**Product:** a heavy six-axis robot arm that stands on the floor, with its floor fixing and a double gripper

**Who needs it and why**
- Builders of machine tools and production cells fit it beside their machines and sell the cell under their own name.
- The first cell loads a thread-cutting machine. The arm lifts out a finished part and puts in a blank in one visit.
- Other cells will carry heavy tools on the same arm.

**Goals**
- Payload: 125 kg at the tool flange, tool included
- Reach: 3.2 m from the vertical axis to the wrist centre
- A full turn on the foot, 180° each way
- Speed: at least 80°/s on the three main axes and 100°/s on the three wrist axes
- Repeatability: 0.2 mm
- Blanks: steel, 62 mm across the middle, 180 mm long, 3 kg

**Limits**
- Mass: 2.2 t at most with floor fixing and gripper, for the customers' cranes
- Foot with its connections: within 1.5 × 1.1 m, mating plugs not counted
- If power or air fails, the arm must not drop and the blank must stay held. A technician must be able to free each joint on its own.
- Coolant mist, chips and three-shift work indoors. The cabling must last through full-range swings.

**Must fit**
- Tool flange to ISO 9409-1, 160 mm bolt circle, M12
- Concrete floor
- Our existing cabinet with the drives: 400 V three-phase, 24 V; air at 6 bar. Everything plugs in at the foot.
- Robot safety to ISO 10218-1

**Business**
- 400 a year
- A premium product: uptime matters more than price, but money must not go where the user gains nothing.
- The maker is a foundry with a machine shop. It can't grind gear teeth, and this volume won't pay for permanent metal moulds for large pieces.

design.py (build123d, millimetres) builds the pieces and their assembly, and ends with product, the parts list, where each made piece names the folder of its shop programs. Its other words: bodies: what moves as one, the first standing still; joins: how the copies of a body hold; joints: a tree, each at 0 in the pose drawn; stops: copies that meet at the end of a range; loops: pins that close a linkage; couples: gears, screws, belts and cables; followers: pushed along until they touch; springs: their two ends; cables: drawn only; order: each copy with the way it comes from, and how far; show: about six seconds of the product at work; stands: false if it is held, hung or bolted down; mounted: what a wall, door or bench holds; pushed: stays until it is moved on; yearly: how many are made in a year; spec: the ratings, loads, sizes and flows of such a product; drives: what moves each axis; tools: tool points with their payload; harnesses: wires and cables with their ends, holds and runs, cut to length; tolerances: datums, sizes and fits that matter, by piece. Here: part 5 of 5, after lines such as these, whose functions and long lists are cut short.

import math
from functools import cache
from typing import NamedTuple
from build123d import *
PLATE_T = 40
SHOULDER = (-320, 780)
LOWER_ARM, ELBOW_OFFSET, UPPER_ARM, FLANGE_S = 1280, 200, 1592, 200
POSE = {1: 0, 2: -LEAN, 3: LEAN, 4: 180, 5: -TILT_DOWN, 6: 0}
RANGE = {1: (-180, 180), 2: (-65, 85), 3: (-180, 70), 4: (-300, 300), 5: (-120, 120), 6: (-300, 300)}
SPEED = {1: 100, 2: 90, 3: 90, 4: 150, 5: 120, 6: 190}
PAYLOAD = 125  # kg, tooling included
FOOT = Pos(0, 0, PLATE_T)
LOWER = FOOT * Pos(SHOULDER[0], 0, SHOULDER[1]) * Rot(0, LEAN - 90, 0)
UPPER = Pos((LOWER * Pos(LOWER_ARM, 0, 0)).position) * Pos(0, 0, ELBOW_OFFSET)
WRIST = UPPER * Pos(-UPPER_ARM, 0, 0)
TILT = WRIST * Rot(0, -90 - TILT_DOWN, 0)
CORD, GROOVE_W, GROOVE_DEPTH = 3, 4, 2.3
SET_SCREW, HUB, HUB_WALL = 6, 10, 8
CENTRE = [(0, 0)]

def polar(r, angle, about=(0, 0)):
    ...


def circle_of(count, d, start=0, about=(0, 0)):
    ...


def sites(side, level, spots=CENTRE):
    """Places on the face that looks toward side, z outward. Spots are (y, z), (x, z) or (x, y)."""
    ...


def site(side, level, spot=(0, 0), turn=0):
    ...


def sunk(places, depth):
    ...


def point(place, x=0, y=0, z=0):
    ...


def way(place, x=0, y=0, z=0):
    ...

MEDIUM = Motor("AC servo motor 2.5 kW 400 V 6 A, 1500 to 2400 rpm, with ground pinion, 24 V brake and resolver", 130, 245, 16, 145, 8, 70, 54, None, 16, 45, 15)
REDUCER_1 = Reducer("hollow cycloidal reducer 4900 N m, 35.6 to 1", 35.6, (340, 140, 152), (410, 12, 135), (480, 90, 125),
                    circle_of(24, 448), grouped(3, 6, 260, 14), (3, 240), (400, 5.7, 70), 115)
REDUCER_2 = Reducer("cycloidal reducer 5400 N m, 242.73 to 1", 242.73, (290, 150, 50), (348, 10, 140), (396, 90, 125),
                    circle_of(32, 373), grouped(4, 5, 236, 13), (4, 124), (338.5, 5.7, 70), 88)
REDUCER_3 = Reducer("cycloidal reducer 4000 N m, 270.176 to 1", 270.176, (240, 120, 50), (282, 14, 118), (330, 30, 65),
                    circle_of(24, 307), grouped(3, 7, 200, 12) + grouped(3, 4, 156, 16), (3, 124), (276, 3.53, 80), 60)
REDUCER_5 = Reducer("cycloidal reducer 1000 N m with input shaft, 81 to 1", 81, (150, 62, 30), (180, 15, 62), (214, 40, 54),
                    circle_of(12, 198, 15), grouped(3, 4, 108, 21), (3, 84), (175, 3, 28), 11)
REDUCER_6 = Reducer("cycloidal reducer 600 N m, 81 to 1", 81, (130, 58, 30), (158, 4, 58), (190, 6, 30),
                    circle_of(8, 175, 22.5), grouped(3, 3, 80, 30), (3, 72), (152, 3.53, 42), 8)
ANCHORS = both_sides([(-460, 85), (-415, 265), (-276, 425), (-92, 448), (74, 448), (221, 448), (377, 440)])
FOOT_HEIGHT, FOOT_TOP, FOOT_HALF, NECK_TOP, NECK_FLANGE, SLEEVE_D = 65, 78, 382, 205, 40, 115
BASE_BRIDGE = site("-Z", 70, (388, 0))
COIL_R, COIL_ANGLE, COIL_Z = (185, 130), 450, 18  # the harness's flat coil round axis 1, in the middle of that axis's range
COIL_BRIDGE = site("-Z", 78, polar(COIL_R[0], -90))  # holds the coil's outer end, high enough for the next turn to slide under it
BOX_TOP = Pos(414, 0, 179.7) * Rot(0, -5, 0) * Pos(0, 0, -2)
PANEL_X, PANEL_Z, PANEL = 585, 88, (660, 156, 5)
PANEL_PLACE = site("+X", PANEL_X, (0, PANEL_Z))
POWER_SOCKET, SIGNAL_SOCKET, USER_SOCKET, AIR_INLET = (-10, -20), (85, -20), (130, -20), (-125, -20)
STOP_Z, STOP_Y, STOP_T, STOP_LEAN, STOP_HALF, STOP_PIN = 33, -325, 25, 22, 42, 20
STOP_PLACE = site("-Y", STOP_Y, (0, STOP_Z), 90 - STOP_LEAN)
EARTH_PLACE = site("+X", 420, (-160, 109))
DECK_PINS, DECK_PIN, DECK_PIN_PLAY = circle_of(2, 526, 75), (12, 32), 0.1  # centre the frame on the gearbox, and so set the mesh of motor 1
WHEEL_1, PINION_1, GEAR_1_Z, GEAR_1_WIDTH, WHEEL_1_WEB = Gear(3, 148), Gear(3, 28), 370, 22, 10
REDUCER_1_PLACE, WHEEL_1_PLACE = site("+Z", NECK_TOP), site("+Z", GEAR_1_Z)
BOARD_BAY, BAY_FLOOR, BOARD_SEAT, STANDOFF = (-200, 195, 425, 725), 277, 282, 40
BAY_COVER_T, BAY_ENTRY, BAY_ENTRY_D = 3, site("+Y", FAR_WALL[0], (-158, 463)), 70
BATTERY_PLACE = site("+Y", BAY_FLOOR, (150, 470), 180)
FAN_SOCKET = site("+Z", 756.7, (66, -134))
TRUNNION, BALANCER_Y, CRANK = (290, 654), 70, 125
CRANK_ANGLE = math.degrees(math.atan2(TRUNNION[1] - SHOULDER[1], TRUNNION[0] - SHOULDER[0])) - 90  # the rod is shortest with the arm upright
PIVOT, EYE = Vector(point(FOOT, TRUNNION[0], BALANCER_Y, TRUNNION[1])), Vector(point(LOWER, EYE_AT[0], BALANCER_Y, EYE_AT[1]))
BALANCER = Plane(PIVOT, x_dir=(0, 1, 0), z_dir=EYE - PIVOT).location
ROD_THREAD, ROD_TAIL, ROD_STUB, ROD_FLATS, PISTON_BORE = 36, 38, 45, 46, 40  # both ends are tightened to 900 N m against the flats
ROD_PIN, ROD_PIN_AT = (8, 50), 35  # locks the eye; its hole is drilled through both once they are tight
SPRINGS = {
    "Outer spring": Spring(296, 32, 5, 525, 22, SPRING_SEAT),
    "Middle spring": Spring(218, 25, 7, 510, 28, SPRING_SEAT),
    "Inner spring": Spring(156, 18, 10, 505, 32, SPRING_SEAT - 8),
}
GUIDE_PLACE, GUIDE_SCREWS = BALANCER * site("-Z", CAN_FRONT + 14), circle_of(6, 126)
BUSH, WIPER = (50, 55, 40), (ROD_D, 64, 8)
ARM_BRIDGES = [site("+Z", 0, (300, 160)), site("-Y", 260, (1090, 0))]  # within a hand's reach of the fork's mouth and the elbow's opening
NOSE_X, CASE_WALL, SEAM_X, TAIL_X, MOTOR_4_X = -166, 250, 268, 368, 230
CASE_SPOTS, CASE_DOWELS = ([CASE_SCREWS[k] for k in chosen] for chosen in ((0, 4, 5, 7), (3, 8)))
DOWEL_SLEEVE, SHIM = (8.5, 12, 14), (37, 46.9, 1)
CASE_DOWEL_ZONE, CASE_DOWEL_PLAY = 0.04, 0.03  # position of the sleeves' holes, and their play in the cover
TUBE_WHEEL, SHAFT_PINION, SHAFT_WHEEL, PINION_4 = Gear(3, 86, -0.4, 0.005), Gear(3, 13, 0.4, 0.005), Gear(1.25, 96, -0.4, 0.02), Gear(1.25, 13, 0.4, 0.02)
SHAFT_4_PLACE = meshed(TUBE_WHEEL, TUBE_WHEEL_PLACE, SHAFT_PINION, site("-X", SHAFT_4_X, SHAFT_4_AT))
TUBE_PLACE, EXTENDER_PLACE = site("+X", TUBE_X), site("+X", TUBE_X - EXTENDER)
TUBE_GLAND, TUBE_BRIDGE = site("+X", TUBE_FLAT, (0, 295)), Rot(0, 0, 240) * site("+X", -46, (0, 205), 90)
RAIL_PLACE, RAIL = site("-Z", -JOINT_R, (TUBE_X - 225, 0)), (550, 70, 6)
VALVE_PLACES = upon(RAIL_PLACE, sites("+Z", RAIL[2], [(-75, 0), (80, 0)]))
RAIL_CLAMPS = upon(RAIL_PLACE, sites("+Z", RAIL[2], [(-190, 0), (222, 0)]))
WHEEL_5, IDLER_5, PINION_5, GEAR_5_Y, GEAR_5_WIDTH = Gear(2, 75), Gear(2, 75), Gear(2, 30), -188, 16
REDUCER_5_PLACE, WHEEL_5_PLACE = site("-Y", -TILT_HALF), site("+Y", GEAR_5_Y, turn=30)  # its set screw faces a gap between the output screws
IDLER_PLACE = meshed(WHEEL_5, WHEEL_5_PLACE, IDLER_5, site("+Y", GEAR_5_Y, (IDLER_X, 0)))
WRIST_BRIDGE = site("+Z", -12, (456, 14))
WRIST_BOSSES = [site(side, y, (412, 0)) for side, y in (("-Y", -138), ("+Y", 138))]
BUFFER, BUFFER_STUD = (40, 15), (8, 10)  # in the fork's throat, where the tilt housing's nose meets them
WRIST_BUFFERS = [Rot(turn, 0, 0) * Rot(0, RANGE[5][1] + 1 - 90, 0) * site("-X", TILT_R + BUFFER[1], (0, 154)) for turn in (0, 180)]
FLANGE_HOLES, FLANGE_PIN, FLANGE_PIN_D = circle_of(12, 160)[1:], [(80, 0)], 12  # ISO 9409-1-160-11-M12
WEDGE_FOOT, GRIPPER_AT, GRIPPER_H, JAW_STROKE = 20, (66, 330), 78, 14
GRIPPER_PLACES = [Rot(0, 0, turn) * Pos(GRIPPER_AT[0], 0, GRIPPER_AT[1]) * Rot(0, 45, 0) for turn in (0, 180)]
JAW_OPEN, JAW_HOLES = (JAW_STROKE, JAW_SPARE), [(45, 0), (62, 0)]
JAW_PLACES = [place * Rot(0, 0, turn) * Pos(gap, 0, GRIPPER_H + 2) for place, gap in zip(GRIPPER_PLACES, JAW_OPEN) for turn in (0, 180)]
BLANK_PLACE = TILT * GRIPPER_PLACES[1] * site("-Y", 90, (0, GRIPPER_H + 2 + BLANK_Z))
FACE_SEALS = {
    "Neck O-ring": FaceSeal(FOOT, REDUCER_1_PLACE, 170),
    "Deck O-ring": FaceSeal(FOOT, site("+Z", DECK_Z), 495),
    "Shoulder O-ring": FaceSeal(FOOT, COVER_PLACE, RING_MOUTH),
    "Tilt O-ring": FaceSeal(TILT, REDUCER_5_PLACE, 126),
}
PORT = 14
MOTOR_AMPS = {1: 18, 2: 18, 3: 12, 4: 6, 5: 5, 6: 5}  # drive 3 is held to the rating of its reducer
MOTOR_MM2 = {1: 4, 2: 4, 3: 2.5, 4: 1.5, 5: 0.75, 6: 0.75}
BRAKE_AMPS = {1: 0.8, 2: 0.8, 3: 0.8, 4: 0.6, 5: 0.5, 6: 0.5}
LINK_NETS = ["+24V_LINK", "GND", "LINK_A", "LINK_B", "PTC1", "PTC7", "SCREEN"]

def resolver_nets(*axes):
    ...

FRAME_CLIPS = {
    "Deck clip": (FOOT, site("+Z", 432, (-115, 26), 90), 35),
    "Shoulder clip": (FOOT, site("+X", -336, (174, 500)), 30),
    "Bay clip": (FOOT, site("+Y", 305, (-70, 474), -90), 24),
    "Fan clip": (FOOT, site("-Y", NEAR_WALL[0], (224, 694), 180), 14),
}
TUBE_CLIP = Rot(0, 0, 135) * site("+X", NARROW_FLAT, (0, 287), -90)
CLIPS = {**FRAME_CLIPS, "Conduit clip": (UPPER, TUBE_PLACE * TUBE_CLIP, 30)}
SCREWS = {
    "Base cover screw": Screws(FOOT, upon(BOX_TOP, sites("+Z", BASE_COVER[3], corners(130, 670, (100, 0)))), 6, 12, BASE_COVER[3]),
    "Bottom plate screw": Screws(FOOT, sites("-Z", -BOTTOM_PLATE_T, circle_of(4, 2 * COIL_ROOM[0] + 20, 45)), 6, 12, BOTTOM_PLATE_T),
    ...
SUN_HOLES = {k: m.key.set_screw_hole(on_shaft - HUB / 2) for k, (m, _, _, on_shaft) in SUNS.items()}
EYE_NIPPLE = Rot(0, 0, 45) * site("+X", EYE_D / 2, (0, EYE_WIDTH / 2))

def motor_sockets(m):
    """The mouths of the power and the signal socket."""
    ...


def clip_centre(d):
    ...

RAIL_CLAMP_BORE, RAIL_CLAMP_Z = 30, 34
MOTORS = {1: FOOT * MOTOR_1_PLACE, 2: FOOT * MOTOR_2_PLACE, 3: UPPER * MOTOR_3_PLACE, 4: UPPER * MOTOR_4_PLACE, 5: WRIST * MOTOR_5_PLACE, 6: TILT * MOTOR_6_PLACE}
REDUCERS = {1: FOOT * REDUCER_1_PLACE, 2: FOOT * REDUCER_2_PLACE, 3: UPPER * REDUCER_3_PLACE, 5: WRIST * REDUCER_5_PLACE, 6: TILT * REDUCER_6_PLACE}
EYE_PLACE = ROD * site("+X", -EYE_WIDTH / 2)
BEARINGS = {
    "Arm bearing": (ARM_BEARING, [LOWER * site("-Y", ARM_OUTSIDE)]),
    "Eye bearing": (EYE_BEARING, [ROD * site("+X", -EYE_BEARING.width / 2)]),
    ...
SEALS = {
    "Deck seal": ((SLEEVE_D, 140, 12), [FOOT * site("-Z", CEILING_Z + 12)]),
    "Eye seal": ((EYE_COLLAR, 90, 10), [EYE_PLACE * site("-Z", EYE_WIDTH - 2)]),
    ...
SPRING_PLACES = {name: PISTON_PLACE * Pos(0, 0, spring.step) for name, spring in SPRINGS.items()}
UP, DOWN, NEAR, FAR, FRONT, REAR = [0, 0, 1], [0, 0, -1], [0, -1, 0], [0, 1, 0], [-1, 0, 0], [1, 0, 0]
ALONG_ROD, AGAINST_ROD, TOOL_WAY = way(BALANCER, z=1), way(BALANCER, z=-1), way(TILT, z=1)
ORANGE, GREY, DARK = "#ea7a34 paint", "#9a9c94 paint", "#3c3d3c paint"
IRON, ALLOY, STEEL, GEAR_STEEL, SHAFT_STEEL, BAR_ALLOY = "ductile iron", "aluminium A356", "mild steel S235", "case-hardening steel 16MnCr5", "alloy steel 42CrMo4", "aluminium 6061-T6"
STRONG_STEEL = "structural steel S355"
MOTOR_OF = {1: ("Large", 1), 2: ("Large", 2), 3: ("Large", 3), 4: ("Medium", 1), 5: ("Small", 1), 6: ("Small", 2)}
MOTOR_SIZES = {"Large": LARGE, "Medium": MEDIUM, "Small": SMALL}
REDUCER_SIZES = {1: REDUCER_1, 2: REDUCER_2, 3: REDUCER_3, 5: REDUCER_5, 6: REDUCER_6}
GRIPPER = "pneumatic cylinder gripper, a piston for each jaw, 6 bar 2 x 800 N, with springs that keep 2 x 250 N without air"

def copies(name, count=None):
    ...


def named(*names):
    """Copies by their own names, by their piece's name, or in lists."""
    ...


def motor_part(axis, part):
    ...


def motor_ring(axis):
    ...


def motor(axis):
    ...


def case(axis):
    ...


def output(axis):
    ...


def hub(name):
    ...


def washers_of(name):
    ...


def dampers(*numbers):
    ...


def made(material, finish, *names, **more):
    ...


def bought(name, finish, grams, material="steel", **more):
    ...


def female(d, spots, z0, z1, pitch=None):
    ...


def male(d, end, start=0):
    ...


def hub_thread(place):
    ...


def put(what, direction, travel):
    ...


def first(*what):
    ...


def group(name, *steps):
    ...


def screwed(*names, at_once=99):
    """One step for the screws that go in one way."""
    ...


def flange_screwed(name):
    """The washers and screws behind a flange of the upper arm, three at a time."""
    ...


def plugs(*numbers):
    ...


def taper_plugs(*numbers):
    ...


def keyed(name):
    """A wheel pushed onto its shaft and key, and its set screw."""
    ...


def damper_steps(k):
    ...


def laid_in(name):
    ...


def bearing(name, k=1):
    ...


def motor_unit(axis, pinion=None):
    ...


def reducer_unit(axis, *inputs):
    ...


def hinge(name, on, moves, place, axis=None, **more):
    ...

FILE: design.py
def main_axis(k, on, moves, place, axis):
    return hinge(f"axis {k}", on, moves, place, axis, range=[end - POSE[k] for end in RANGE[k]])


def geared(follows, drive, ratio, *between, **more):
    return {"follows": follows, "drive": drive, "ratio": ratio, "between": named(*between), **more}


def joined(how, *pairs):
    return [[*named(*pair), how] for pair in pairs]


PIECES = {
    **made(IRON, ORANGE, "Base", "Gearbox housing", "Frame", "Shoulder cover", "Lower arm", "Balancer housing", "Arm housing", "Arm tube"),  # EN-GJS-500-7
    **made(ALLOY, ORANGE, "Gear cover", "Extender", "Wrist fork", "Tilt housing", "Wrist gear cover", "Wrist cable cover"),  # T6: the long arm takes the light wrist
    **made(BAR_ALLOY, "#5d5d58 anodised aluminium", "Gripper wedge", "Wedge plate"),
    **made(STEEL, DARK, "Floor plate", "Valve rail"),
    **made(STEEL, GREY, "Base cover", "Bottom plate", "Connector panel"),
    **made(STRONG_STEEL, GREY, "Stop lever"),
    **made(STEEL, ORANGE, "Bay cover", "Tilt lid", "Damper plate"),
    **made(STRONG_STEEL, ORANGE, "Stop block", "End plate", "Elbow bracket"),
    **made("aluminium 5052-H32", ORANGE, "Elbow cover"),
    **made("steel C45", ORANGE, "Trunnion bracket", "Rod eye", "Rod guide", "Arm shaft"),
    **made("steel C45", "steel", "Cable sleeve", "Piston", "Idler pin", "Support pin", "Eccentric bush", "Eye spacer"),
    **made("acetal (POM)", "black plastic", "Tube liner"),
    **made(SHAFT_STEEL, "steel", "Eye shaft", "Centre wheel", "Piston rod", "Stop pin"),
    **made(SHAFT_STEEL, ORANGE, "Trunnion pin"),
    **made(SHAFT_STEEL, "blackened steel", "Turning disc"),
    **made(GEAR_STEEL, "steel", "Pinion 1", "Pinion shaft", "Shaft wheel", "Tube wheel", "Pinion 5", "Idler", "Wheel 5"),
    **made(BAR_ALLOY, ORANGE, "Balancer cap"),
    **made(BAR_ALLOY, "aluminium", "Tool spacer"),
    **made(BAR_ALLOY, "#85857f anodised aluminium", "Tool adapter", "Finger"),
    **made("spring steel", "blackened steel", *SPRINGS),  # coiled hot from 51CrV4, ends ground, shot-peened
    **made("rubber NBR", "black rubber", "Stop apron", "Bay gasket", "Bay grommet", "Button pad"),
    **made("rubber NBR", "black rubber", "Wrist gasket"),  # NBR-bound aramid sheet
    **made("rubber NBR", "#d96a2c rubber", "Damper"),  # 90 Shore A; renewed after a crash at speed
    **made(BAR_ALLOY, "#303234 anodised aluminium", "Tube pad"),
    **made("FR4", "green", "Measuring board", "Brake board"),
    "Worm blank": bought("workpiece: turned worm blank 62 x 180", "steel", 3000, prop=True),
    "Anchor": bought("bonded anchor M16 with nut and washer", "blackened steel", 130),
    "Foot stud": bought("stud M24 x 160, 8.8", "blackened steel", 480, threads=male(24, 36) + male(24, 160, 90)),
    "Foot washer": {"bought": "ISO7089 M24", "finish": "blackened steel"},
    "Pad washer": {"bought": "ISO7089 M8", "finish": "zinc steel"},
    **{f"{name} washer": {"bought": f"ISO7089 M{SCREWS[name + ' screw'].d}", "finish": ORANGE} for name in ("Gear cover", "Tube", "Extender")},
    "Foot nut": {"bought": "ISO4032 M24", "finish": "blackened steel"},
    "Piston nut": bought("self-locking nut DIN985 M36x3, class 10", "zinc steel", 420, threads=female(ROD_THREAD, CENTRE, 0, 36)),
    "Rod pin": bought("spring pin ISO 8752 {} x {}".format(*ROD_PIN), "blackened steel", 11, "spring steel"),
    "Eye circlip": bought("bore circlip DIN 472 90 x 3, groove 93.5 x 3.15", "blackened steel", 33, "spring steel"),
    "Foot pin": {"bought": "ISO2338 12x50"},
    "Deck pin": {"bought": "ISO2338 {}x{}".format(*DECK_PIN)},
    "Arm dowel": {"bought": "ISO2338 10x24"},
    "Flange dowel": {"bought": f"ISO2338 {FLANGE_PIN_D}x24"},
    "Tube key": bought("parallel key DIN6885 A 28 x 16 x 70", "steel", 225),
    "Shaft key": bought("parallel key DIN6885 A 8 x 7 x 28", "steel", 11),
    "Lock nut": bought("lock nut KMK19, M95 x 2, with locking insert and screw", "steel", 720, threads=female(95, CENTRE, 0, 20, 2)),
    "Set screw": {"bought": f"ISO4026 M{SET_SCREW}x{SET_SCREW}"},
    "Shaft circlip": bought("shaft circlip DIN 471 20 x 1.2, groove 19 x 1.3", "blackened steel", 1.3, "spring steel"),
    "Bore circlip": bought("bore circlip DIN 472 47 x 1.75, groove 49.5 x 1.85", "blackened steel", 6.5, "spring steel"),
    "Dowel sleeve": bought("ground dowel sleeve 12 m6 x 14, for M8", "steel", 6),
    "Bearing shim": bought("shim ring 37 x 47 x 1, steel, DIN 988", "steel", 5),  # picked in steps of 0.1 for the pinion shaft's preload
    "Sealing washer": bought("bonded seal M16, 16.7 x 24 x 1.5, nitrile on high-tensile steel", "zinc steel", 2),
    "Grease nipple": bought("grease nipple M6, DIN 71412 A, straight", "zinc steel", 3, threads=male(6, -5.5)),
    "Taper plug": bought("taper screw plug DIN906 M14x1.5, steel, hexagon socket 7", ORANGE, 9, threads=male(PORT, -10)),
    "Rod seal": bought("steel-cased rod wiper {} x {} x {}, nbr".format(*WIPER), "black rubber", 30, "rubber"),
    "Oil plug": bought("screw plug DIN908 M20x1.5 with sealing ring", "#b9622e paint", 42, threads=male(20, -14)),
    "Standoff": bought(f"male-female hexagon standoff M3 x {STANDOFF} + 6", "brass", 8, "brass", threads=male(3, -6) + female(3, CENTRE, STANDOFF, STANDOFF - 7.5)),
    "Top post": bought("hexagon post M10 x 42 with an eye for a cable tie", ORANGE, 95, threads=male(10, -12)),
    "Rear post": bought("hexagon post M10 x 65 with an eye for a cable tie", ORANGE, 160, threads=male(10, -12)),
    "Trunnion bush": bought("plain bush 50 x 55 x 30, PTFE-lined bronze", "bronze", 100, "bronze"),
    "Guide bush": bought("plain bush 50 x 55 x 40, PTFE-lined bronze", "bronze", 135, "bronze"),
    "Grommet": bought("slit rubber grommet 70 for a hole of 84", "black rubber", 40, "rubber"),
    "Wrist buffer": bought("rubber buffer {} x {} on a steel plate with stud M{} x {}".format(*BUFFER, *BUFFER_STUD), "black rubber", 45, "rubber", threads=male(BUFFER_STUD[0], -BUFFER_STUD[1])),
    "Power socket": bought("heavy-duty connector 24B, modular, 36 pins, 500 V 25 A, bulkhead housing", "grey paint", 380, "aluminium"),
    "Round socket": bought("circular connector M23, 12 pins, 160 V 8 A, flange socket", "nickel", 60, "brass"),
    "Fan socket": bought("parking socket for a circular connector M12", "black plastic", 8, "PA6", threads=male(12, -10)),
    "Battery": bought("lithium battery pack 7.2 V 17 Ah with protection, thermistor and lead", "black plastic", 230, "ABS"),
    "Regulator": bought("air filter regulator G1/4, 0.5 to 10 bar, on a bulkhead stem", "black plastic", 520, "aluminium"),
    "Valve": bought("bistable 5/2 solenoid valve G1/8, two coils 24 V 2 W, on a through-ported base with non-return valve, push-in fittings and screw terminals",
                    "black plastic", 190, "aluminium"),
    "Gland": bought("conduit gland M20x1.5 with clamping insert 13", "nickel", 45, "brass", threads=male(20, -9)),
    "Hose coupling": bought("four-way push-in hose coupling, 6 mm", "black plastic", 70, "PA6"),
    "Rail clamp": bought("pipe clamp DIN 3015, 30 mm", "black plastic", 40, "PP"),
    "Gripper": bought(GRIPPER, "#55564e paint", 2200, "aluminium"),
    "Gripper jaw": bought(GRIPPER, "steel", 400, threads=female(8, JAW_HOLES, 0, -15)),
    "Large motor O-ring": {"bought": "ORING 90x3"},
    "Small motor O-ring": {"bought": "ORING 65x3"},
    "Centre tube": bought(REDUCER_1.name, "steel", 8000, threads=female(8, circle_of(8, 165), GEAR_1_Z - NECK_TOP, GEAR_1_Z - NECK_TOP - 14)),
    "Input shaft": bought(REDUCER_5.name, "steel", 450),
    **{f"Reducer {k} sun": bought(REDUCER_SIZES[k].name, "steel", grams, threads=hub_thread(*SUN_HOLES[k].places)) for k, grams in ((2, 830), (3, 440), (6, 130))},
    **{name: bought(f"cushioned harness clamp {d} mm, 16 wide, for M6", "zinc steel", 24) for name, (_, _, d) in CLIPS.items()},
    **{name: bought("rotary shaft seal {} x {} x {}, type A, nbr".format(*size), "black rubber", 0.6 * size[1], "rubber") for name, (size, _) in SEALS.items()},
    **{f"{name} {ring}": bought(f"{b.name}, {b.bore} x {b.d} x {b.width}", "ground steel", share * b.grams, "bearing steel 100Cr6")
       for name, (b, _) in BEARINGS.items() for ring, share in (("outer", 0.4), ("inner", 0.6))},
    **{f"{size} {part}": bought(m.name, finish, 1000 * share * m.kg) for size, m in MOTOR_SIZES.items()
       for part, finish, share in (("motor", ORANGE, 0.26), ("stator", "copper", 0.35), ("rotor", "steel", 0.24), ("brake", "blackened steel", 0.14), ("resolver", "brass", 0.01))},
    **{f"Reducer {k} {part}": bought(r.name, finish, 1000 * share * r.kg) for k, r in REDUCER_SIZES.items()
       for part, finish, share in (("case", "blackened steel", 0.34), ("output", "steel", 0.52), ("disc", "ground steel", 0.06))},
    **{f"Reducer {k} O-ring": {"bought": "ORING {}x{}".format(*r.seal)} for k, r in REDUCER_SIZES.items()},
    **{name: {"bought": f"ORING {seal.bore}x{CORD}"} for name, seal in FACE_SEALS.items()},
    **{name: {"bought": f"ISO4762 M{s.d}x{s.length}", "finish": "blackened steel"} for name, s in SCREWS.items()},
}
for name in ("Shoulder cover", "Motor 1", "Motor 2", "Motor 3", "Motor 4", "Gearbox", "Trunnion", "End plate", "Cap", "Tube", "Extender", "Gear cover"):
    PIECES[f"{name} screw"]["finish"] = ORANGE
for axis, d, depth in ((1, 16, 32), (3, 12, 26), (6, 10, 16)):
    PIECES[f"Reducer {axis} output"]["threads"] = female(d, REDUCER_SIZES[axis].output_holes, 0, depth)
PIECES["Tube pad screw"]["finish"] = PIECES["Earth screw"]["finish"] = "zinc steel"

BODIES = {
    "base": named("Floor plate", "Base", output(1)),
    "stop lever": named("Stop lever"),
    "frame": named("Frame", "Gearbox housing", case(1), case(2), motor(1), motor(2), motor_ring(1), motor_ring(2), "Shoulder cover", "Arm shaft", "Arm bearing inner", "Deck seal",
                   "Bay cover", "Measuring board", "Brake board", "Battery", "Fan socket", *FRAME_CLIPS, copies("Standoff", 10), copies("Trunnion bracket", 2), copies("Trunnion bush", 2),
                   copies("Oil plug", 4), "Gearbox screw", "Motor 1 screw", "Motor 2 screw", "Shoulder cover screw", "Arm shaft screw", "Bay cover screw", "Board screw",
                   "Battery screw", "Clip screw", "Trunnion screw", "Stop block", "Stop block screw", "Bay gasket", "Bay grommet", "Button pad",
                   "Deck O-ring", "Shoulder O-ring", "Taper plug-1", "Taper plug-2", copies("Deck pin", 2), dampers(1, 2), "Shoulder damper screw"),
    "centre wheel": named("Centre wheel", "Centre tube", "Centre wheel screw"),
    "balancer": named("Balancer housing", copies("Trunnion pin", 2), "End plate", "Balancer cap", "Rod guide", copies("Guide bush", 2), "Rod seal", *SPRINGS, "Oil plug-5",
                      "Guide screw", "End plate screw", "Cap screw"),
    "rod": named("Piston rod", "Piston", "Piston nut", "Rod eye", "Eye bearing outer", "Eye seal", "Spacer seal", "Eye circlip", "Rod pin", "Grease nipple"),
    "lower arm": named("Lower arm", output(2), output(3), "Arm bearing outer", "Eye shaft", "Eye bearing inner", "Eye spacer", copies("Elbow cover", 2), "Grommet",
                       "Elbow cover screw", copies("Sealing washer", len(REDUCER_2.output_holes))),
    "arm housing": named("Arm housing", "Gear cover", case(3), motor(3), motor(4), motor_ring(3), motor_ring(4), "Front bearing outer", "Rear bearing outer",
                         copies("Shaft bearing outer", 2), "Nose seal", "Tail seal", "Elbow bracket", "Top post", "Rear post", "Oil plug-6", "Motor 3 screw", "Motor 4 screw",
                         "Gear cover screw", "Elbow bracket screw", copies("Dowel sleeve", 2), "Bearing shim", "Taper plug-3", "Taper plug-4", "Taper plug-5",
                         copies("Eccentric bush", 2), washers_of("Gear cover"), dampers(3, 4), "Elbow damper screw"),
    "pinion shaft": named("Pinion shaft", "Shaft wheel", "Shaft key", copies("Shaft bearing inner", 2)),
    "upper arm": named("Arm tube", "Extender", "Wrist fork", "Tube wheel", "Tube key", "Lock nut", "Front bearing inner", "Rear bearing inner", copies("Arm dowel", 2), "Tube pad",
                       "Valve rail", copies("Valve", 2), copies("Rail clamp", 2), case(5), motor(5), motor_ring(5), "Idler pin", "Idler bearing inner", "Support pin",
                       "Tilt bearing inner", "Wrist gear cover", "Wrist cable cover", copies("Wrist gasket", 2), "Oil plug-7", "Oil plug-8", "Tube screw", "Extender screw",
                       "Gland", "Conduit clip", "Conduit clip screw", "Hose coupling", "Coupling screw", "Shaft circlip", "Pad washer",
                       "Tube liner", "Liner screw", washers_of("Tube"), washers_of("Extender"), copies("Wrist buffer", 2),
                       "Tube pad screw", "Rail screw", "Valve screw", "Rail clamp screw", "Motor 5 screw", "Support pin screw", "Gear side screw", "Cable side screw"),
    "idler": named("Idler", "Idler bearing outer", "Bore circlip"),
    "wheel 5": named(hub("Wheel 5"), "Input shaft"),
    "tilt housing": named("Tilt housing", "Tilt lid", output(5), case(6), motor(6), motor_ring(6), "Tilt bearing outer", "Motor 6 screw", "Tilt lid screw",
                          "Tilt O-ring", "Taper plug-6", "Taper plug-7"),
    "flange": named("Turning disc", "Reducer 6 output", copies("Reducer 6 disc", 2), "Flange dowel", "Tool adapter", "Tool spacer", "Wedge plate", "Gripper wedge", copies("Gripper", 2),
                    "Turning disc screw", "Adapter screw", "Plate screw", "Wedge screw", "Gripper screw"),
    "workpiece": named("Worm blank"),
    **{f"rotor {k}": named(motor_part(k, "rotor"), *map(hub, more)) for k, *more in ((1, "Pinion 1"), (2, "Reducer 2 sun"), (3, "Reducer 3 sun"), (4,), (5, "Pinion 5"), (6, "Reducer 6 sun"))},
    **{f"jaw {k}": [f"Gripper jaw-{k}", f"Finger-{k}", f"Finger screw-{2 * k - 1}", f"Finger screw-{2 * k}"] for k in (1, 2, 3, 4)},
}

ROD_REACH = [math.dist(TRUNNION, polar(CRANK, CRANK_ANGLE + 90 + angle, SHOULDER)) - (EYE - PIVOT).length for angle in (0, RANGE[2][1])]
# The controller ends each axis's range. Beyond it, both ways, axis 1 meets the stop lever, axes 2 and 3 a damper and axis 5 a buffer
JOINTS = [
    main_axis(1, "base", "frame", REDUCERS[1] * Pos(0, 0, 70), UP),
    main_axis(2, "frame", "lower arm", LOWER, NEAR),
    main_axis(3, "lower arm", "arm housing", REDUCERS[3] * Pos(0, 0, 60), NEAR),
    main_axis(4, "arm housing", "upper arm", UPPER, FRONT),
    main_axis(5, "upper arm", "tilt housing", WRIST, FAR),
    main_axis(6, "tilt housing", "flange", TILT * Pos(0, 0, FLANGE_S), TOOL_WAY),
    hinge("stop lever", "base", "stop lever", FOOT * STOP_PLACE, range=[0, 2 * STOP_LEAN]),
    hinge("balancer", "frame", "balancer", BALANCER, FAR, range=[-2, 24]),
    {"name": "rod", "type": "slide", "on": "balancer", "moves": "rod", "at": point(GUIDE_PLACE), "axis": ALONG_ROD, "range": [ROD_REACH[0] - 1, ROD_REACH[1] + 1]},
    # The blank is clamped by jaws 3 and 4, and comes out when they open
    {"name": "workpiece", "type": "slide", "on": "flange", "moves": "workpiece", "at": point(BLANK_PLACE, z=90), "axis": NEAR, "range": [0, 130], "loose": True},
    hinge("centre wheel", "frame", "centre wheel", FOOT * WHEEL_1_PLACE),
    hinge("pinion shaft", "arm housing", "pinion shaft", UPPER * SHAFT_4_PLACE),
    hinge("wheel 5", "upper arm", "wheel 5", WRIST * WHEEL_5_PLACE),
    hinge("idler", "upper arm", "idler", WRIST * IDLER_PLACE),
    *(hinge(f"rotor {k}", on, f"rotor {k}", MOTORS[k]) for k, on in enumerate(("frame", "frame", "arm housing", "arm housing", "upper arm", "tilt housing"), 1)),
    *({"name": f"jaw {k + 1}", "type": "slide", "on": "flange", "moves": f"jaw {k + 1}", "at": point(TILT * place, 50, 0, -18), "axis": way(TILT * place, x=1),
       "range": [-JAW_OPEN[k // 2], JAW_STROKE - JAW_OPEN[k // 2]]} for k, place in enumerate(JAW_PLACES)),
]

COUPLES = [
    geared("centre wheel", "axis 1", -REDUCER_1.ratio, "Centre tube", "Reducer 1 output", unit=True),
    geared("rotor 1", "centre wheel", -WHEEL_1.teeth / PINION_1.teeth, "Pinion 1", "Centre wheel"),
    geared("rotor 2", "axis 2", REDUCER_2.ratio, "Reducer 2 sun", "Reducer 2 output", unit=True),
    geared("rotor 3", "axis 3", -REDUCER_3.ratio, "Reducer 3 sun", "Reducer 3 output", unit=True),
    geared("pinion shaft", "axis 4", -TUBE_WHEEL.teeth / SHAFT_PINION.teeth, "Pinion shaft", "Tube wheel"),
    geared("rotor 4", "pinion shaft", -SHAFT_WHEEL.teeth / PINION_4.teeth, "Medium rotor", "Shaft wheel"),
    geared("wheel 5", "axis 5", REDUCER_5.ratio, "Input shaft", "Reducer 5 output", unit=True),
    geared("idler", "wheel 5", -WHEEL_5.teeth / IDLER_5.teeth, "Idler", "Wheel 5"),
    geared("rotor 5", "idler", -IDLER_5.teeth / PINION_5.teeth, "Pinion 5", "Idler"),
    geared("rotor 6", "axis 6", -REDUCER_6.ratio, "Reducer 6 sun", "Reducer 6 output", unit=True),
]

# Bought pins, bushes and seals have their nominal sizes, without the oversize by which they grip
JOINS = joined(
    "press",
    ("Foot pin-1", "Floor plate"), ("Foot pin-2", "Floor plate"), ("Stop pin", "Base"), ("Cable sleeve", "Base"), ("Deck seal", "Frame"),
    ("Deck pin-1", "Gearbox housing"), ("Deck pin-2", "Gearbox housing"), ("Rod pin", "Rod eye"), ("Eye seal", "Rod eye"), ("Spacer seal", "Rod eye"),
    ("Eccentric bush-1", "Arm housing"), ("Eccentric bush-2", "Gear cover"), ("Tube wheel", "Arm tube"),
    ("Arm bearing outer", "Lower arm"), ("Arm bearing inner", "Arm shaft"), ("Eye shaft", "Lower arm"), ("Eye bearing inner", "Eye shaft"), ("Eye bearing outer", "Rod eye"),
    ("Rod seal", "Rod guide"), ("Front bearing outer", "Arm housing"), ("Rear bearing outer", "Arm housing"), ("Nose seal", "Arm housing"), ("Tail seal", "Gear cover"),
    ("Front bearing inner", "Arm tube"), ("Shaft wheel", "Pinion shaft"),
    ("Arm dowel-1", "Extender"), ("Arm dowel-2", "Wrist fork"), ("Idler pin", "Wrist fork"), ("Idler bearing inner", "Idler pin"), ("Idler bearing outer", "Idler"),
    ("Tilt bearing outer", "Tilt housing"), ("Tilt bearing inner", "Support pin"), ("Flange dowel", "Turning disc"), ("Bay grommet", "Frame"),
    ("Grommet", "Elbow cover"),  # buttoned in by its lips
    *(pair for k in (1, 2) for pair in ((f"Shaft bearing outer-{k}", f"Eccentric bush-{k}"), (f"Guide bush-{k}", "Rod guide"), (f"Trunnion bush-{k}", f"Trunnion bracket-{k}"),
                                        (f"Shaft bearing inner-{k}", "Pinion shaft"), (f"Trunnion pin-{k}", "Balancer housing"), (f"Dowel sleeve-{k}", "Arm housing"))),
) + joined("snap", ("Shaft circlip", "Idler pin"), ("Bore circlip", "Idler"), ("Eye circlip", "Rod eye"))
JOINS += joined("glue", ("Stop apron", "Base"), ("Button pad", "Bay cover"), *map(dampers, (1, 2, 3, 4)))

ORDER = [
    # The floor plate lies on trestles until the harness is coiled from below and the bottom plate is on; it is anchored last
    first("Floor plate"), put(copies("Foot stud", 8), UP, 50), put(copies("Foot pin", 2), UP, 30),
    reducer_unit(1, "Centre tube"), group("frame", first("Frame"), put("Deck seal", DOWN, 50)),
    group("turret", first("Gearbox housing"), put("@reducer 1", UP, 180), *screwed("Reducer 1 case screw"), put("Centre wheel", UP, 30), *screwed("Centre wheel screw"),
          put(copies("Deck pin", 2), UP, 30), laid_in("Deck O-ring"), put("@frame", UP, 140), *screwed("Gearbox screw"), *taper_plugs(1, 2)),
    group("foot", first("Base"), laid_in("Neck O-ring"), put("Cable sleeve", UP, 60), put("Stop apron", UP, 20), put("Stop lever", way(FOOT * STOP_PLACE, x=1), 150), put("Stop pin", NEAR, 80),
          put("@turret", UP, 240), *screwed("Reducer 1 output screw")),
    put("@foot", UP, 160),
    *({"put": [f"Foot {part}-{k}", f"Foot {part}-{k + 1}"], "path": [[0, 0, 62], [-120, y, 0]]} for k, y in ((1, 400), (5, -400), (3, 400), (7, -400)) for part in ("washer", "nut")),
    put("Stop block", FAR, 30), *screwed("Stop block screw"), motor_unit(1, "Pinion 1"), put("@motor 1", UP, 50), *screwed("Motor 1 screw", at_once=1),
    put("Fan socket", UP, 20), put("Bay grommet", NEAR, 30),
    *damper_steps(1), *damper_steps(2), *screwed("Shoulder damper screw"),
    group("lower arm", first("Lower arm"), put(bearing("Arm"), FAR, 40)),
    put("@lower arm", way(LOWER, 1, 0, 0.5), 600),
    reducer_unit(2), put("@reducer 2", NEAR, 230), *screwed("Reducer 2 case screw"), put(copies("Sealing washer", len(REDUCER_2.output_holes)), NEAR, 60), *screwed("Reducer 2 output screw"),
    put("Arm shaft", FAR, 130), *screwed("Arm shaft screw"), laid_in("Shoulder O-ring"), put("Shoulder cover", NEAR, 30), *screwed("Shoulder cover screw"),
    motor_unit(2, "Reducer 2 sun"), put("@motor 2", NEAR, 120), *screwed("Motor 2 screw"), *plugs(1, 2, 3, 4),
    group("guide", first("Rod guide"), put("Guide bush-1", ALONG_ROD, 60), put("Guide bush-2", AGAINST_ROD, 50), put("Rod seal", ALONG_ROD, 15)),
    group("piston", first("Piston rod"), put("Piston", AGAINST_ROD, 80), put("Piston nut", AGAINST_ROD, 40)),
    group("eye", first("Rod eye"), put(bearing("Eye"), FAR, 50), put("Eye circlip", FAR, 20), put("Eye seal", FAR, 20), put("Spacer seal", NEAR, 20),
          put("Eye spacer", NEAR, 25), put("Grease nipple", way(EYE_PLACE * EYE_NIPPLE, z=1), 15)),
    *(group(f"bracket {k}", first(f"Trunnion bracket-{k}"), put(f"Trunnion bush-{k}", side, 50)) for k, side in ((1, NEAR), (2, FAR))),
    # A press holds the piston through the end plate's hole against the springs until the eye is pinned
    group("balancer", first("Balancer housing"), put("Trunnion pin-1", FAR, 40), put("Trunnion pin-2", NEAR, 40),
          put("@guide", ALONG_ROD, 200), *screwed("Guide screw"), *(put(name, AGAINST_ROD, 450) for name in SPRINGS),
          put("@piston", AGAINST_ROD, 660), put("End plate", AGAINST_ROD, 20), *screwed("End plate screw"), put("@eye", ALONG_ROD, 50), put("Rod pin", FAR, 60),
          put("@bracket 1", NEAR, 60), put("@bracket 2", FAR, 60)),
    put("@balancer", AGAINST_ROD, 700), *screwed("Trunnion screw"), put("Eye shaft", FAR, 350), put("Balancer cap", AGAINST_ROD, 20), *screwed("Cap screw"), *plugs(5),
    # The cups of the taper bearings are pressed into their seats before the cones come
    group("tube", first("Arm tube"), put("Nose seal", REAR, 560), put(bearing("Front"), REAR, 540)),
    group("pinion shaft", first("Pinion shaft"), put("Shaft key", way(UPPER * SHAFT_4_PLACE, x=1), 30), put("Shaft wheel", FRONT, 40), put(bearing("Shaft", 1), FRONT, 20)),
    reducer_unit(3), motor_unit(3, "Reducer 3 sun"), motor_unit(4), group("gear cover", first("Gear cover"), put("Eccentric bush-2", FRONT, 100)),
    group("arm housing", first("Arm housing"), {"put": ["@motor 4"], "path": [[-33, 0, 0], [0, -12, 0], [32 - MEDIUM.shaft, 0, 0], [0, -200, 0]]},
          *({"put": [f"Motor 4 screw-{k}", f"Motor 4 screw-{k + 1}"], "path": [[-32, 0, 0], [0, 0, z]]} for k, z in ((1, 220), (3, -320))),
          put("@tube", FRONT, 560), put(bearing("Rear"), REAR, 160), put("Eccentric bush-1", REAR, 40), put("@pinion shaft", REAR, 140),
          {"put": named("Tube key"), "path": [[0, 15, 0], [130, 0, 0]]}, put("Tube wheel", REAR, 130),
          put("Lock nut", REAR, 50), put(bearing("Shaft", 2), REAR, 20), put("Bearing shim", REAR, 20), put(copies("Dowel sleeve", 2), REAR, 20),
          put("@gear cover", REAR, 110), put(washers_of("Gear cover"), REAR, 25), *screwed("Gear cover screw"), put("Tail seal", REAR, 20),
          put("Tube liner", REAR, 120), *screwed("Liner screw"), *plugs(6), *taper_plugs(3, 4, 5),
          put("@reducer 3", FAR, 160), *screwed("Reducer 3 case screw"), *damper_steps(3), *damper_steps(4), *screwed("Elbow damper screw"),
          put("@motor 3", NEAR, 260), *screwed("Motor 3 screw"),
          put("Elbow bracket", FAR, 30), *screwed("Elbow bracket screw"), put("Top post", UP, 20), put("Rear post", DOWN, 20)),
    put("@arm housing", NEAR, 60), *screwed("Reducer 3 output screw"),
    put("Arm dowel-1", FRONT, 20), put("Extender", FRONT, 30), *flange_screwed("Tube"), put("Arm dowel-2", FRONT, 20),
    reducer_unit(6), motor_unit(6, "Reducer 6 sun"), reducer_unit(5, "Input shaft"), motor_unit(5, "Pinion 5"),
    group("tilt unit", first("Tilt housing"), put(bearing("Tilt"), FAR, 30), put("@reducer 6", TOOL_WAY, 80), *screwed("Reducer 6 case screw"), put("Turning disc", TOOL_WAY, 20),
          *screwed("Turning disc screw"), put("@motor 6", way(TILT, z=-1), 290), *screwed("Motor 6 screw"), put("Tilt lid", way(TILT, z=-1), 20), *screwed("Tilt lid screw"),
          *taper_plugs(6, 7), laid_in("Tilt O-ring")),
    group("idler", first("Idler"), put(bearing("Idler"), FAR, 30), put("Bore circlip", FAR, 15)),
    group("wrist", first("Wrist fork"), *(put(f"Wrist buffer-{k}", way(place, z=1), 30) for k, place in enumerate(WRIST_BUFFERS, 1)),
          put("@tilt unit", TOOL_WAY, 350), put("@reducer 5", NEAR, 100), *screwed("Reducer 5 case screw", "Reducer 5 output screw"),
          put("Support pin", FAR, 90), *screwed("Support pin screw"), put("@motor 5", FAR, 360), *screwed("Motor 5 screw"), put("Idler pin", NEAR, 50), *keyed("Wheel 5"),
          put("@idler", NEAR, 30), put("Shaft circlip", NEAR, 15), put("Wrist gasket-1", NEAR, 40), put("Wrist gear cover", NEAR, 40), *screwed("Gear side screw"), *plugs(7, 8)),
    put("@wrist", FRONT, 30), *flange_screwed("Extender"),
    put("Tube pad", NEAR, 20), put("Pad washer", NEAR, 20), *screwed("Tube pad screw"),
    put("Valve rail", DOWN, 20), *screwed("Rail screw"), put(copies("Valve", 2), DOWN, 20), *screwed("Valve screw"),
    put(copies("Rail clamp", 2), DOWN, 20), *screwed("Rail clamp screw"), put("Gland", FAR, 20), put("Hose coupling", FAR, 20), *screwed("Coupling screw"),
    put(copies("Standoff", 10), FAR, 80), put(named("Measuring board", "Brake board"), FAR, 40), *screwed("Board screw"), put("Battery", FAR, 80), *screwed("Battery screw"),
    group("panel", first("Connector panel"), put(named("Power socket", copies("Round socket", 2), "Regulator"), REAR, 30), *screwed("Power socket screw", "Round socket screw", "Regulator screw")),
    *screwed("Earth screw"), put("@panel", REAR, 160), *screwed("Panel screw"), put("Bottom plate", DOWN, PLATE_T + 10), *screwed("Bottom plate screw"),
    {"put": named("Deck clip"), "path": [[0, 0, 30], [-100, 100, 80], [-600, 0, 0]]}, {"put": named("Shoulder clip"), "path": [[30, 0, 0], [0, 0, 60], [-500, 0, 0]]},
    put("Bay clip", FAR, 60), put("Fan clip", NEAR, 30), put("Conduit clip", way(TUBE_PLACE * TUBE_CLIP, z=1), 30), *screwed("Clip screw", "Conduit clip screw"),
    put("Base cover", way(BOX_TOP, z=1), 30), *screwed("Base cover screw"), group("bay cover", first("Bay cover"), put("Button pad", NEAR, 20)),
    put("Bay gasket", FAR, 30), put("@bay cover", FAR, 30), *screwed("Bay cover screw"),
    put("Elbow cover-1", FAR, 20), put("Elbow cover-2", FAR, 20), *screwed("Elbow cover screw"), put("Grommet", FAR, 20),
    put("Wrist gasket-2", FAR, 40), put("Wrist cable cover", FAR, 40), *screwed("Cable side screw"),
    put("Flange dowel", TOOL_WAY, 20), put("Tool adapter", TOOL_WAY, 20), *screwed("Adapter screw"), put("Tool spacer", TOOL_WAY, 20),
    group("wedge", first("Wedge plate"), put("Gripper wedge", TOOL_WAY, 20), *screwed("Wedge screw")), put("@wedge", TOOL_WAY, 20), *screwed("Plate screw"),
    *(put([f"Gripper-{k}", f"Gripper jaw-{2 * k - 1}", f"Gripper jaw-{2 * k}"], way(TILT * GRIPPER_PLACES[k - 1], z=1), 30) for k in (1, 2)), *screwed("Gripper screw"),
    *(put(f"Finger-{k}", way(TILT * place, z=1), 30) for k, place in enumerate(JAW_PLACES, 1)), *screwed("Finger screw"),
    put(copies("Anchor", len(ANCHORS)), UP, 60), put("Worm blank", NEAR, 130),
]

# ================================================================ Wiring
# All rails come from the controller's cabinet through the base's sockets. Its stop buttons drop two contactors in series, which cut the drives and the brakes' supply.
#   Drives, 400 V three-phase, screened: 18 A to motors 1 and 2 (4 x 4), 12 A to motor 3 (4 x 2.5), 6 A to motor 4 (4 x 1.5) and 5 A to motors 5 and 6 (4 x 0.75).
#   Earth: a core and the screen to each motor's case, and a wire of its own to a screw on a bare spot of the base.
#   Fan, 24 V 1 A: power socket, 2 x 0.75 to a plug that is parked on the frame until motor 1 is given a cooling fan.
#   Brakes, 24 V 4 A: power socket (3 x 0.75), 5 A fuse on the brake board, 2 x 0.5 to each motor. The buttons' own 24 V is live only under the cabinet's service key.
#   Measuring, 24 V 0.3 A: signal socket (3 pairs, with RS-485), measuring board with its 7.2 V battery, 4 screened pairs to each resolver and thermistor.
#   Tooling, 24 V 0.2 A and air at 6 bar: user socket and regulator, 3 x 0.25 to each valve, one hose of 8, four hoses of 6 to the grippers.
# The harness is tied with axes 1 and 4 in the middle of their ranges. Along axis 4 its cables twist over 1.55 m, by 195 degrees a metre at most.
# They pass axis 1 loose and greased: a flat coil on the bottom plate winds and unwinds like a clock spring, and the upright leg in the sleeve twists by the rest.
MOTOR_CABLE_TWIST = 360  # degrees a metre each way
CORE_COLOURS = ["white", "brown", "green", "yellow", "grey", "pink", "blue", "red"]
MOTOR_PLUGS = {"Large": ("M23 8", "M12 12"), "Medium": ("M17 8", "M12 12"), "Small": ("Mini-Fit 2x4", "Micro-Fit 2x5")}


def end(piece, by, place, **more):
    return {"on": named(piece)[0], "by": by, "at": point(place), "out": way(place, z=1), "row": way(place, x=1), **more}


def hold(link, at, along, **how):
    return {**how, "at": point(link, *at), "along": way(link, *along)}


def clipped(name):
    link, place, d = CLIPS[name]
    return hold(link * place, clip_centre(d), (0, 1, 0), by=f"{name}-1")


def led(link, *points):
    return [point(link, *p) for p in points]


def coil(steps=10):
    """Clockwise and inward from its bridge, and down to the bottom plate."""
    outer, inner = COIL_R
    return [(*polar(outer + (inner - outer) * k / steps, -90 - COIL_ANGLE * k / steps), COIL_Z + max(48 - 20 * k, 0)) for k in range(1, steps + 1)]


def run(cover, *via):
    return {"via": list(via), "cover": cover} if cover else list(via)


def cable(kind, a, b, nets, pins_a, pins_b, amps, colours=CORE_COLOURS, grade=""):
    """A screen follows the cores, on a pin of its own at both ends."""
    return {"kind": f"{kind} robot cable{grade}", "from": a, "to": b,
            "cores": [[net, str(p), str(q), "screen" if net == "SCREEN" else colours[k], 0 if net in ("PE", "SCREEN") else amps]
                      for k, (net, p, q) in enumerate(zip(nets, pins_a, pins_b))]}


def hose(d, a, b):
    return {"kind": f"blue PU hose {d}x{d - 2}", "d": d, "from": a, "to": b}


def motor_cables(k):
    return [cable(f"4x{MOTOR_MM2[k]} screened", "power", f"motor {k}", [f"U{k}", f"V{k}", f"W{k}", "PE", "SCREEN"], range(5 * k - 4, 31), range(1, 6), MOTOR_AMPS[k],
                  ["brown", "black", "grey", "green-yellow"], f" in PUR for torsion of {MOTOR_CABLE_TWIST} degrees a metre each way"),
            cable("2x0.5", "brakes", f"motor {k}", [f"BRAKE{k}", "GND"], (k + 2, k + 10), (7, 8), BRAKE_AMPS[k]),
            cable("4x2x0.14 screened", f"J{(k + 3) // 2}", f"resolver {k}", resolver_nets(k), range(10 - 9 * (k % 2), 19), range(1, 10), 0.03)]


def valve_port(k, side, y, z):
    return UPPER * VALVE_PLACES[k - 1] * site(side, 36 * int(side[0] + "1"), (y, z))


def coupling_port(side, k):
    return WRIST * WRIST_BOSSES[1] * site(side, 20 * int(side[0] + "1"), (14 * k - 35, 11))


MANIPULATOR_HARNESS = {
    "name": "Manipulator",
    "after": "@panel",
    "ends": {
        "power": end("Connector panel", "heavy-duty 36", FOOT * PANEL_PLACE * site("-Z", PANEL[2] - 20, POWER_SOCKET), drawn="Power socket-1", amps=25, fitted_in_place=True),
        "signal": end("Connector panel", "M23 12", FOOT * PANEL_PLACE * site("-Z", PANEL[2] - 16, SIGNAL_SOCKET), drawn="Round socket-1", keyed="coding N", fitted_in_place=True),
        "user": end("Connector panel", "M23 12", FOOT * PANEL_PLACE * site("-Z", PANEL[2] - 16, USER_SOCKET), drawn="Round socket-2", keyed="coding S", fitted_in_place=True),
        "air": end("Regulator", "fitting", FOOT * PANEL_PLACE * site("-Z", PANEL[2] - 20, AIR_INLET)),
        "earth": {"on": "Earth screw-1", "by": "ring M6", "at": point(FOOT * EARTH_PLACE), "out": FAR, "row": REAR},
        "brakes": {"board": "Brake board-1", "ref": "J1"},
        **{ref: {"board": "Measuring board-1", "ref": ref, "keyed": "by its label and the length of its branch"} for ref in ("J1", "J2", "J3", "J4")},
        **{f"{name} {k}": end(motor_part(k, "motor"), by, MOTORS[k] * socket, keyed="by its label") for k, (size, _) in MOTOR_OF.items()
           for name, by, socket in zip(("motor", "resolver"), MOTOR_PLUGS[size], motor_sockets(MOTOR_SIZES[size]))},
        "fan": end("Fan socket", "M12 4", FOOT * FAN_SOCKET * Pos(0, 0, 14)),
        "supply": end("Valve-2", "fitting", valve_port(2, "+X", 0, 22), fitted_in_place=True),
        **{f"coil {k}": end(f"Valve-{k}", "screw", valve_port(k, "+X", 12, 10), fitted_in_place=True) for k in (1, 2)},
    },
    "holds": {
        "base": hold(FOOT * BASE_BRIDGE, (0, 0, 16), FRONT, tie="Base-1"),
        "spiral": hold(FOOT * COIL_BRIDGE, (0, 0, 16), FRONT, tie="Base-1"),
        "deck": clipped("Deck clip"),
        "entry": hold(FOOT * BAY_ENTRY, (0, 0, -2), UP, by="Bay grommet-1"),
        "bay": clipped("Bay clip"),
        "shoulder": clipped("Shoulder clip"),
        "cheek": clipped("Fan clip"),
        "arm foot": hold(LOWER * ARM_BRIDGES[0], (0, 0, 15), REAR, tie="Lower arm-1"),
        "arm head": hold(LOWER * ARM_BRIDGES[1], (0, 0, 15), REAR, tie="Lower arm-1"),
        "elbow": hold(UPPER, (-228, 154, 36), UP, tie="Elbow bracket-1"),
        "top": hold(UPPER, (-114, 0, 162), NEAR, tie="Top post-1"),
        "strap": hold(UPPER, (-122, -148, 85), (0, -0.5, -0.87)),
        "rear": hold(UPPER, (250, -186, -208), REAR, tie="Rear post-1"),
        "tube": hold(UPPER * TUBE_PLACE * TUBE_BRIDGE, (0, 0, 6.5), FRONT, tie="Arm tube-1"),
        "gland": hold(UPPER * TUBE_PLACE * TUBE_GLAND, (0, 0, 10), UP, by="Gland-1"),
        "conduit": hold(UPPER * TUBE_PLACE * TUBE_GLAND, (0, 0, 42), UP),
        "crest": clipped("Conduit clip"),
        "rail": hold(UPPER * RAIL_CLAMPS[1], (0, 0, RAIL_CLAMP_Z), FRONT, by="Rail clamp-2"),
        "wrist": hold(WRIST * WRIST_BRIDGE, (0, 0, 11.5), FRONT, tie="Wrist fork-1"),
        "tilt": hold(TILT, (0, 118, 0), NEAR),
    },
    "runs": [
        *(run("", socket, length, "base") for socket, length in (("power", 190), ("signal", 215), ("user", 245), ("air", 235))),
        run("", "power", 240, "earth"),
        run("braid", "base", 440, *led(FOOT, (250, -40, 60), (135, -135, 62)), "spiral"),
        run("", "spiral", 1830, *led(FOOT, *coil(), (-92, 64, 32), (-27, 73, 75), (9, 35, 160), (15, 3, 250), (20, 0, 335), (0, 0, 400), (-50, 0, 444)), "deck"),
        run("braid", "deck", 320, *led(FOOT, (-185, 60, 470), (-180, 170, 465)), "entry", 135, *led(FOOT, (-135, 308, 456)), "bay"),
        run("braid", "bay", 225, *led(FOOT, (-5, 318, 500)), "brakes"),
        *(run("", "bay", length, *led(FOOT, (x, 320, z)), ref) for ref, length, x, z in (("J1", 222, 22, 500), ("J2", 245, 42, 495), ("J3", 272, 68, 495), ("J4", 300, 95, 500))),
        *(run("orange sleeve", "deck", length, *led(FOOT, (-165, -45, 480), (-105 + dx, -110, 520), (-105 + dx, -170, 535), (-178, y + 8, 572)), name)
          for name, length, dx, y in (("motor 1", 540, 14, -282), ("resolver 1", 480, -4, -246))),
        *(run("orange sleeve", "deck", length, *led(FOOT, (-180 + dx, -50, 452), (-195 + dx, -137, 460), (-235 + dx, -270, 425), (-305 + dx, -430, 520)), name)
          for name, length, dx in (("motor 2", 660, 10), ("resolver 2", 695, -10))),
        run("conduit 10", "deck", 790, *led(FOOT, (-175, -40, 440), (-110, -85, 436), (120, -90, 440), (235, -105, 475), (255, -160, 560)), "cheek"),
        run("conduit 10", "cheek", 385, *led(FOOT, (225, -162, 820), (150, -148, 890)), "fan"),
        run("braid", "deck", 305, *led(FOOT, (-210, 35, 438), (-280, 110, 442)), "shoulder"),
        run("braid", "shoulder", 770, *led(FOOT, (-335, 150, 660), (-275, 152, 790)), "arm foot"),
        run("braid", "arm foot", 815, "arm head"),
        run("braid", "arm head", 865, *led(LOWER, (1190, 238, 0), (1262, 272, 0), (1280, 320, 0)), *led(UPPER, (-40, 405, -185), (-160, 380, -120), (-226, 240, -45)), "elbow"),
        run("orange sleeve", "elbow", 265, *led(UPPER, (-190, 118, 128)), "top"),
        run("orange sleeve", "top", 180, *led(UPPER, (-118, -90, 140)), "strap"),
        *(run("orange sleeve", "strap", length, *led(UPPER, (-160, y, -25)), name) for name, length, y in (("motor 4", 245, -185), ("resolver 4", 255, -160))),
        *(run("orange sleeve", "strap", length, *led(UPPER, (-160 + dx, -205, -30), (-186 + dx, -238, -150 + dx)), name)
          for name, length, dx in (("motor 3", 405, -30), ("resolver 3", 328, 12))),
        run("orange sleeve", "strap", 650, *led(UPPER, (-115, -235, -40), (-40, -290, -150), (95, -280, -210)), "rear"),
        run("sleeve", "rear", 2050, *led(UPPER, (370, -160, -185), (440, -70, -85), (405, -10, -10), (200, 0, 0), (-400, 0, 0)), "wrist"),
        run("sleeve", "wrist", 935, *led(WRIST, (415, 14, 6), (398, 18, 36), (425, 22, 66), (540, 22, 48)), "tube", 140, "gland", 32, "conduit"),
        run("grey conduit 22", "conduit", 464, *led(UPPER, (-294, 192, 68), (-288, 130, 140), (-282, 20, 128)), "crest",
            853, *led(UPPER, (-275, -165, -40), (-268, -185, -170), (-280, -180, -262), (-320, -160, -305), (-375, -125, -305), (-440, -60, -246), (-520, -10, -172)), "rail"),
        run("", "rail", 110, "supply"),
        run("", "rail", 115, "coil 2"),
        run("", "rail", 290, *led(UPPER * RAIL_PLACE, (85, 40, 48)), "coil 1"),
        *(run("", "wrist", length, name) for name, length in (("motor 5", 146), ("resolver 5", 160))),
        run("braid", "wrist", 550, *led(WRIST, (390, 55, 0), (320, 108, 0), (200, 165, 0), (70, 178, 0), (8, 140, 0)), "tilt"),
        *(run("", "tilt", length, name) for name, length in (("motor 6", 52), ("resolver 6", 54))),
    ],
    "wires": [["PE", "power.36", "earth.1", "4 mm2 green-yellow"]],  # from the socket's earth terminal, which has no number
    "cables": [
        *(c for k in MOTOR_AMPS for c in motor_cables(k)),
        cable("3x0.75", "power", "brakes", ["RELEASE", "GND", "SERVICE"], (31, 32, 33), (1, 9, 2), sum(BRAKE_AMPS.values())),
        cable("3x2x0.25 screened", "signal", "J1", LINK_NETS, range(1, 8), range(1, 8), 0.3),
        *(cable("3x0.25", "user", f"coil {k}", [f"GRIP{k}", f"LET_GO{k}", "0V_USER"], range(3 * k - 2, 7), (1, 2, 3), 0.1) for k in (1, 2)),
        cable("2x0.75", "power", "fan", ["FAN+", "FAN-"], (34, 35), (1, 3), 1),
        hose(8, "air", "supply"),
    ],
}

BATTERY_HARNESS = {
    "name": "Battery lead",
    "after": "@panel",
    "ends": {"pack": end("Battery", "lead", FOOT * BATTERY_PLACE * site("+Y", 33, (-10, 46))), "board": {"board": "Measuring board-1", "ref": "J5"}},
    "runs": [run("twisted", "pack", 140, "board")],
    "wires": [["BATTERY", "pack.1", "board.1", "AWG22 red", 0.1], ["GND", "pack.2", "board.2", "AWG22 black", 0.1]],
}

VALVE_LINK = {
    "name": "Valve link",
    "ends": {"from": end("Valve-2", "fitting", valve_port(2, "-X", 8, 24)), "to": end("Valve-1", "fitting", valve_port(1, "+X", 0, 24))},
    "runs": [run("", "from", 86, "to")],
    "cables": [hose(8, "from", "to")],
}

GRIPPER_HOSES = {
    "name": "Gripper hoses",
    "ends": {**{f"valve {k}": end(f"Valve-{valve}", "fitting", valve_port(valve, "-X", y, z)) for k, (valve, y, z) in enumerate(((1, 9, 20), (1, -9, 20), (2, -11, 25), (2, -11, 10)), 1)},
             **{f"coupling {k}": end("Hose coupling", "fitting", coupling_port("+Y", k)) for k in (1, 2, 3, 4)}},
    "holds": {"rail": hold(UPPER * RAIL_CLAMPS[0], (0, 0, RAIL_CLAMP_Z), FRONT, by="Rail clamp-1"), "fan": hold(WRIST, (412, 140, -90), (0, 0.3, 1))},
    "runs": [*(run("", f"valve {k}", 84, "rail") for k in (1, 2)),
             *(run("", f"valve {k}", 252, *led(UPPER * RAIL_PLACE, (-75, y, z)), "rail") for k, y, z in ((3, -18, 58), (4, -38, 32))),
             run("conduit 22", "rail", 285, *led(WRIST, (480, 10, -175), (420, 80, -160)), "fan"),
             *(run("", "fan", 76, f"coupling {k}") for k in (1, 2, 3, 4))],
    "cables": [hose(6, f"valve {k}", f"coupling {k}") for k in (1, 2, 3, 4)],
}
COILED_HOSE = [(400, 222, 15), (320, 260, -15), (200, 262, -85), (95, 228, -190), (-20, 90, -315), (-110, -40, -300), (-215, -135, -215), (-290, -112, -150)]
HOSE_COIL = (66, 16)  # diameter, turns


def coiled_hose(k):
    """One of four spiral hoses, wound into each other, from the coupling to a port of a gripper."""
    start, port = coupling_port("-Y", k + 1), TILT * GRIPPER_PLACES[k // 2] * site(*(("-Y", -36), ("+Y", 36))[k // 2], (28 * (k % 2) - 14, 18))
    core, (d, turns) = WRIST * Edge.make_spline([Vector(p) for p in COILED_HOSE]), HOSE_COIL
    through = [["upper arm", point(start), way(start, z=1)]]
    for step in range(4 * (turns - 2 * (k // 2)) + 1):
        share = step / 4 / turns
        here = Plane(core @ share, x_dir=(core % share).cross(Vector(0, 0.3, 1)), z_dir=core % share).location * Rot(0, 0, 90 * (step + k))
        through.append([("upper arm", "tilt housing", "flange")[(share > 0.55) + (share > 0.85)], point(here, d / 2), way(here, 0, math.pi * d, core.length / turns)])
    return {"d": 6, "finish": "#1c2c6e rubber", "through": [*through, ["flange", point(port), way(port, z=-1)]]}


HARNESSES = [MANIPULATOR_HARNESS, BATTERY_HARNESS, VALVE_LINK, GRIPPER_HOSES]
TORQUES = {1: (4400, 11500), 2: (5400, 13500), 3: (4000, 10000), 4: (730, 2050), 5: (1000, 2500), 6: (440, 1300)}  # rated and peak, N m

product = {
    "name": "Six-axis floor robot, 125 kg at 3.2 m, with double gripper",
    "yearly": 400,
    "pieces": PIECES,
    "bodies": BODIES,
    "joins": JOINS,
    "joints": JOINTS,
    "couples": COUPLES,
    "loops": [{"between": ["rod", "lower arm"], "at": list(EYE), "axis": FAR}],
    "stops": [{"joint": "stop lever", "at": at, "between": ["Stop lever-1", "Base-1"]} for at in (0, 2 * STOP_LEAN)],
    "followers": [{"joint": "stop lever", "between": ["Stop lever-1", "Stop block-1"], "pushed": True}],
    "springs": [{"copy": f"{name}-1", "from": ["balancer", point(BALANCER, z=SPRINGS[name].seat)], "to": ["rod", point(place)]} for name, place in SPRING_PLACES.items()],
    "drives": [
        *({"joint": f"axis {k}", "by": [motor_part(k, "stator"), motor_part(k, "rotor")], "rated": rated, "peak": peak, "speed": SPEED[k], "brake": True} for k, (rated, peak) in TORQUES.items()),
        *({"joint": f"jaw {k}", "by": [f"Gripper-{(k + 1) // 2}", f"Gripper jaw-{k}"], "rated": 800, "peak": 800, "speed": 100} for k in (1, 2, 3, 4)),
    ],
    "tools": [{"on": "Turning disc-1", "at": point(TILT, z=FLANGE_S), "payload_kg": PAYLOAD}],
    "harnesses": HARNESSES,
    "cables": [coiled_hose(k) for k in range(4)],  # bought spiral air hoses, pushed into the coupling and the grippers
    "order": ORDER,
    "tolerances": {name: {"features": [{"at": point(place), "d": DOWEL_SLEEVE[1] + play, "size": "H7", "position": CASE_DOWEL_ZONE} for place in sunk(sites(side, SEAM_X, CASE_DOWELS), 4)]}
                   for name, side, play in (("Arm housing", "+X", 0), ("Gear cover", "-X", CASE_DOWEL_PLAY))},
    "show": [
        {"move": {"axis 1": 35, "axis 2": 85, "axis 3": -60, "axis 5": -20}, "seconds": 1.5},
        {"move": {"jaw 1": -JAW_STROKE, "jaw 2": -JAW_STROKE}, "seconds": 0.4},
        {"move": {"axis 2": 70, "axis 3": -62, "axis 6": 180}, "seconds": 1.1},
        {"move": {"axis 1": -50, "axis 2": 80, "axis 3": -85, "axis 4": -180, "axis 5": 80}, "seconds": 1.6},
        {"move": {"jaw 1": 0, "jaw 2": 0}, "seconds": 0.4},
        {"move": {f"axis {k}": 0 for k in RANGE}, "seconds": 1.6},
    ],
    "stands": False,
    "mounted": named("Floor plate", copies("Anchor", len(ANCHORS))),
    # 1,725 kg of robot, and by estimate 225 kg of floor plate and 20 kg of tooling
    "spec": {"grams": 1970000, "volts": 400, "mates": [["Turning disc-1", "PCD 160"]],
             "loads": [{"on": "Turning disc-1", "newtons": round(9.81 * PAYLOAD), "way": DOWN, "at": point(TILT, z=FLANGE_S)}]},
}
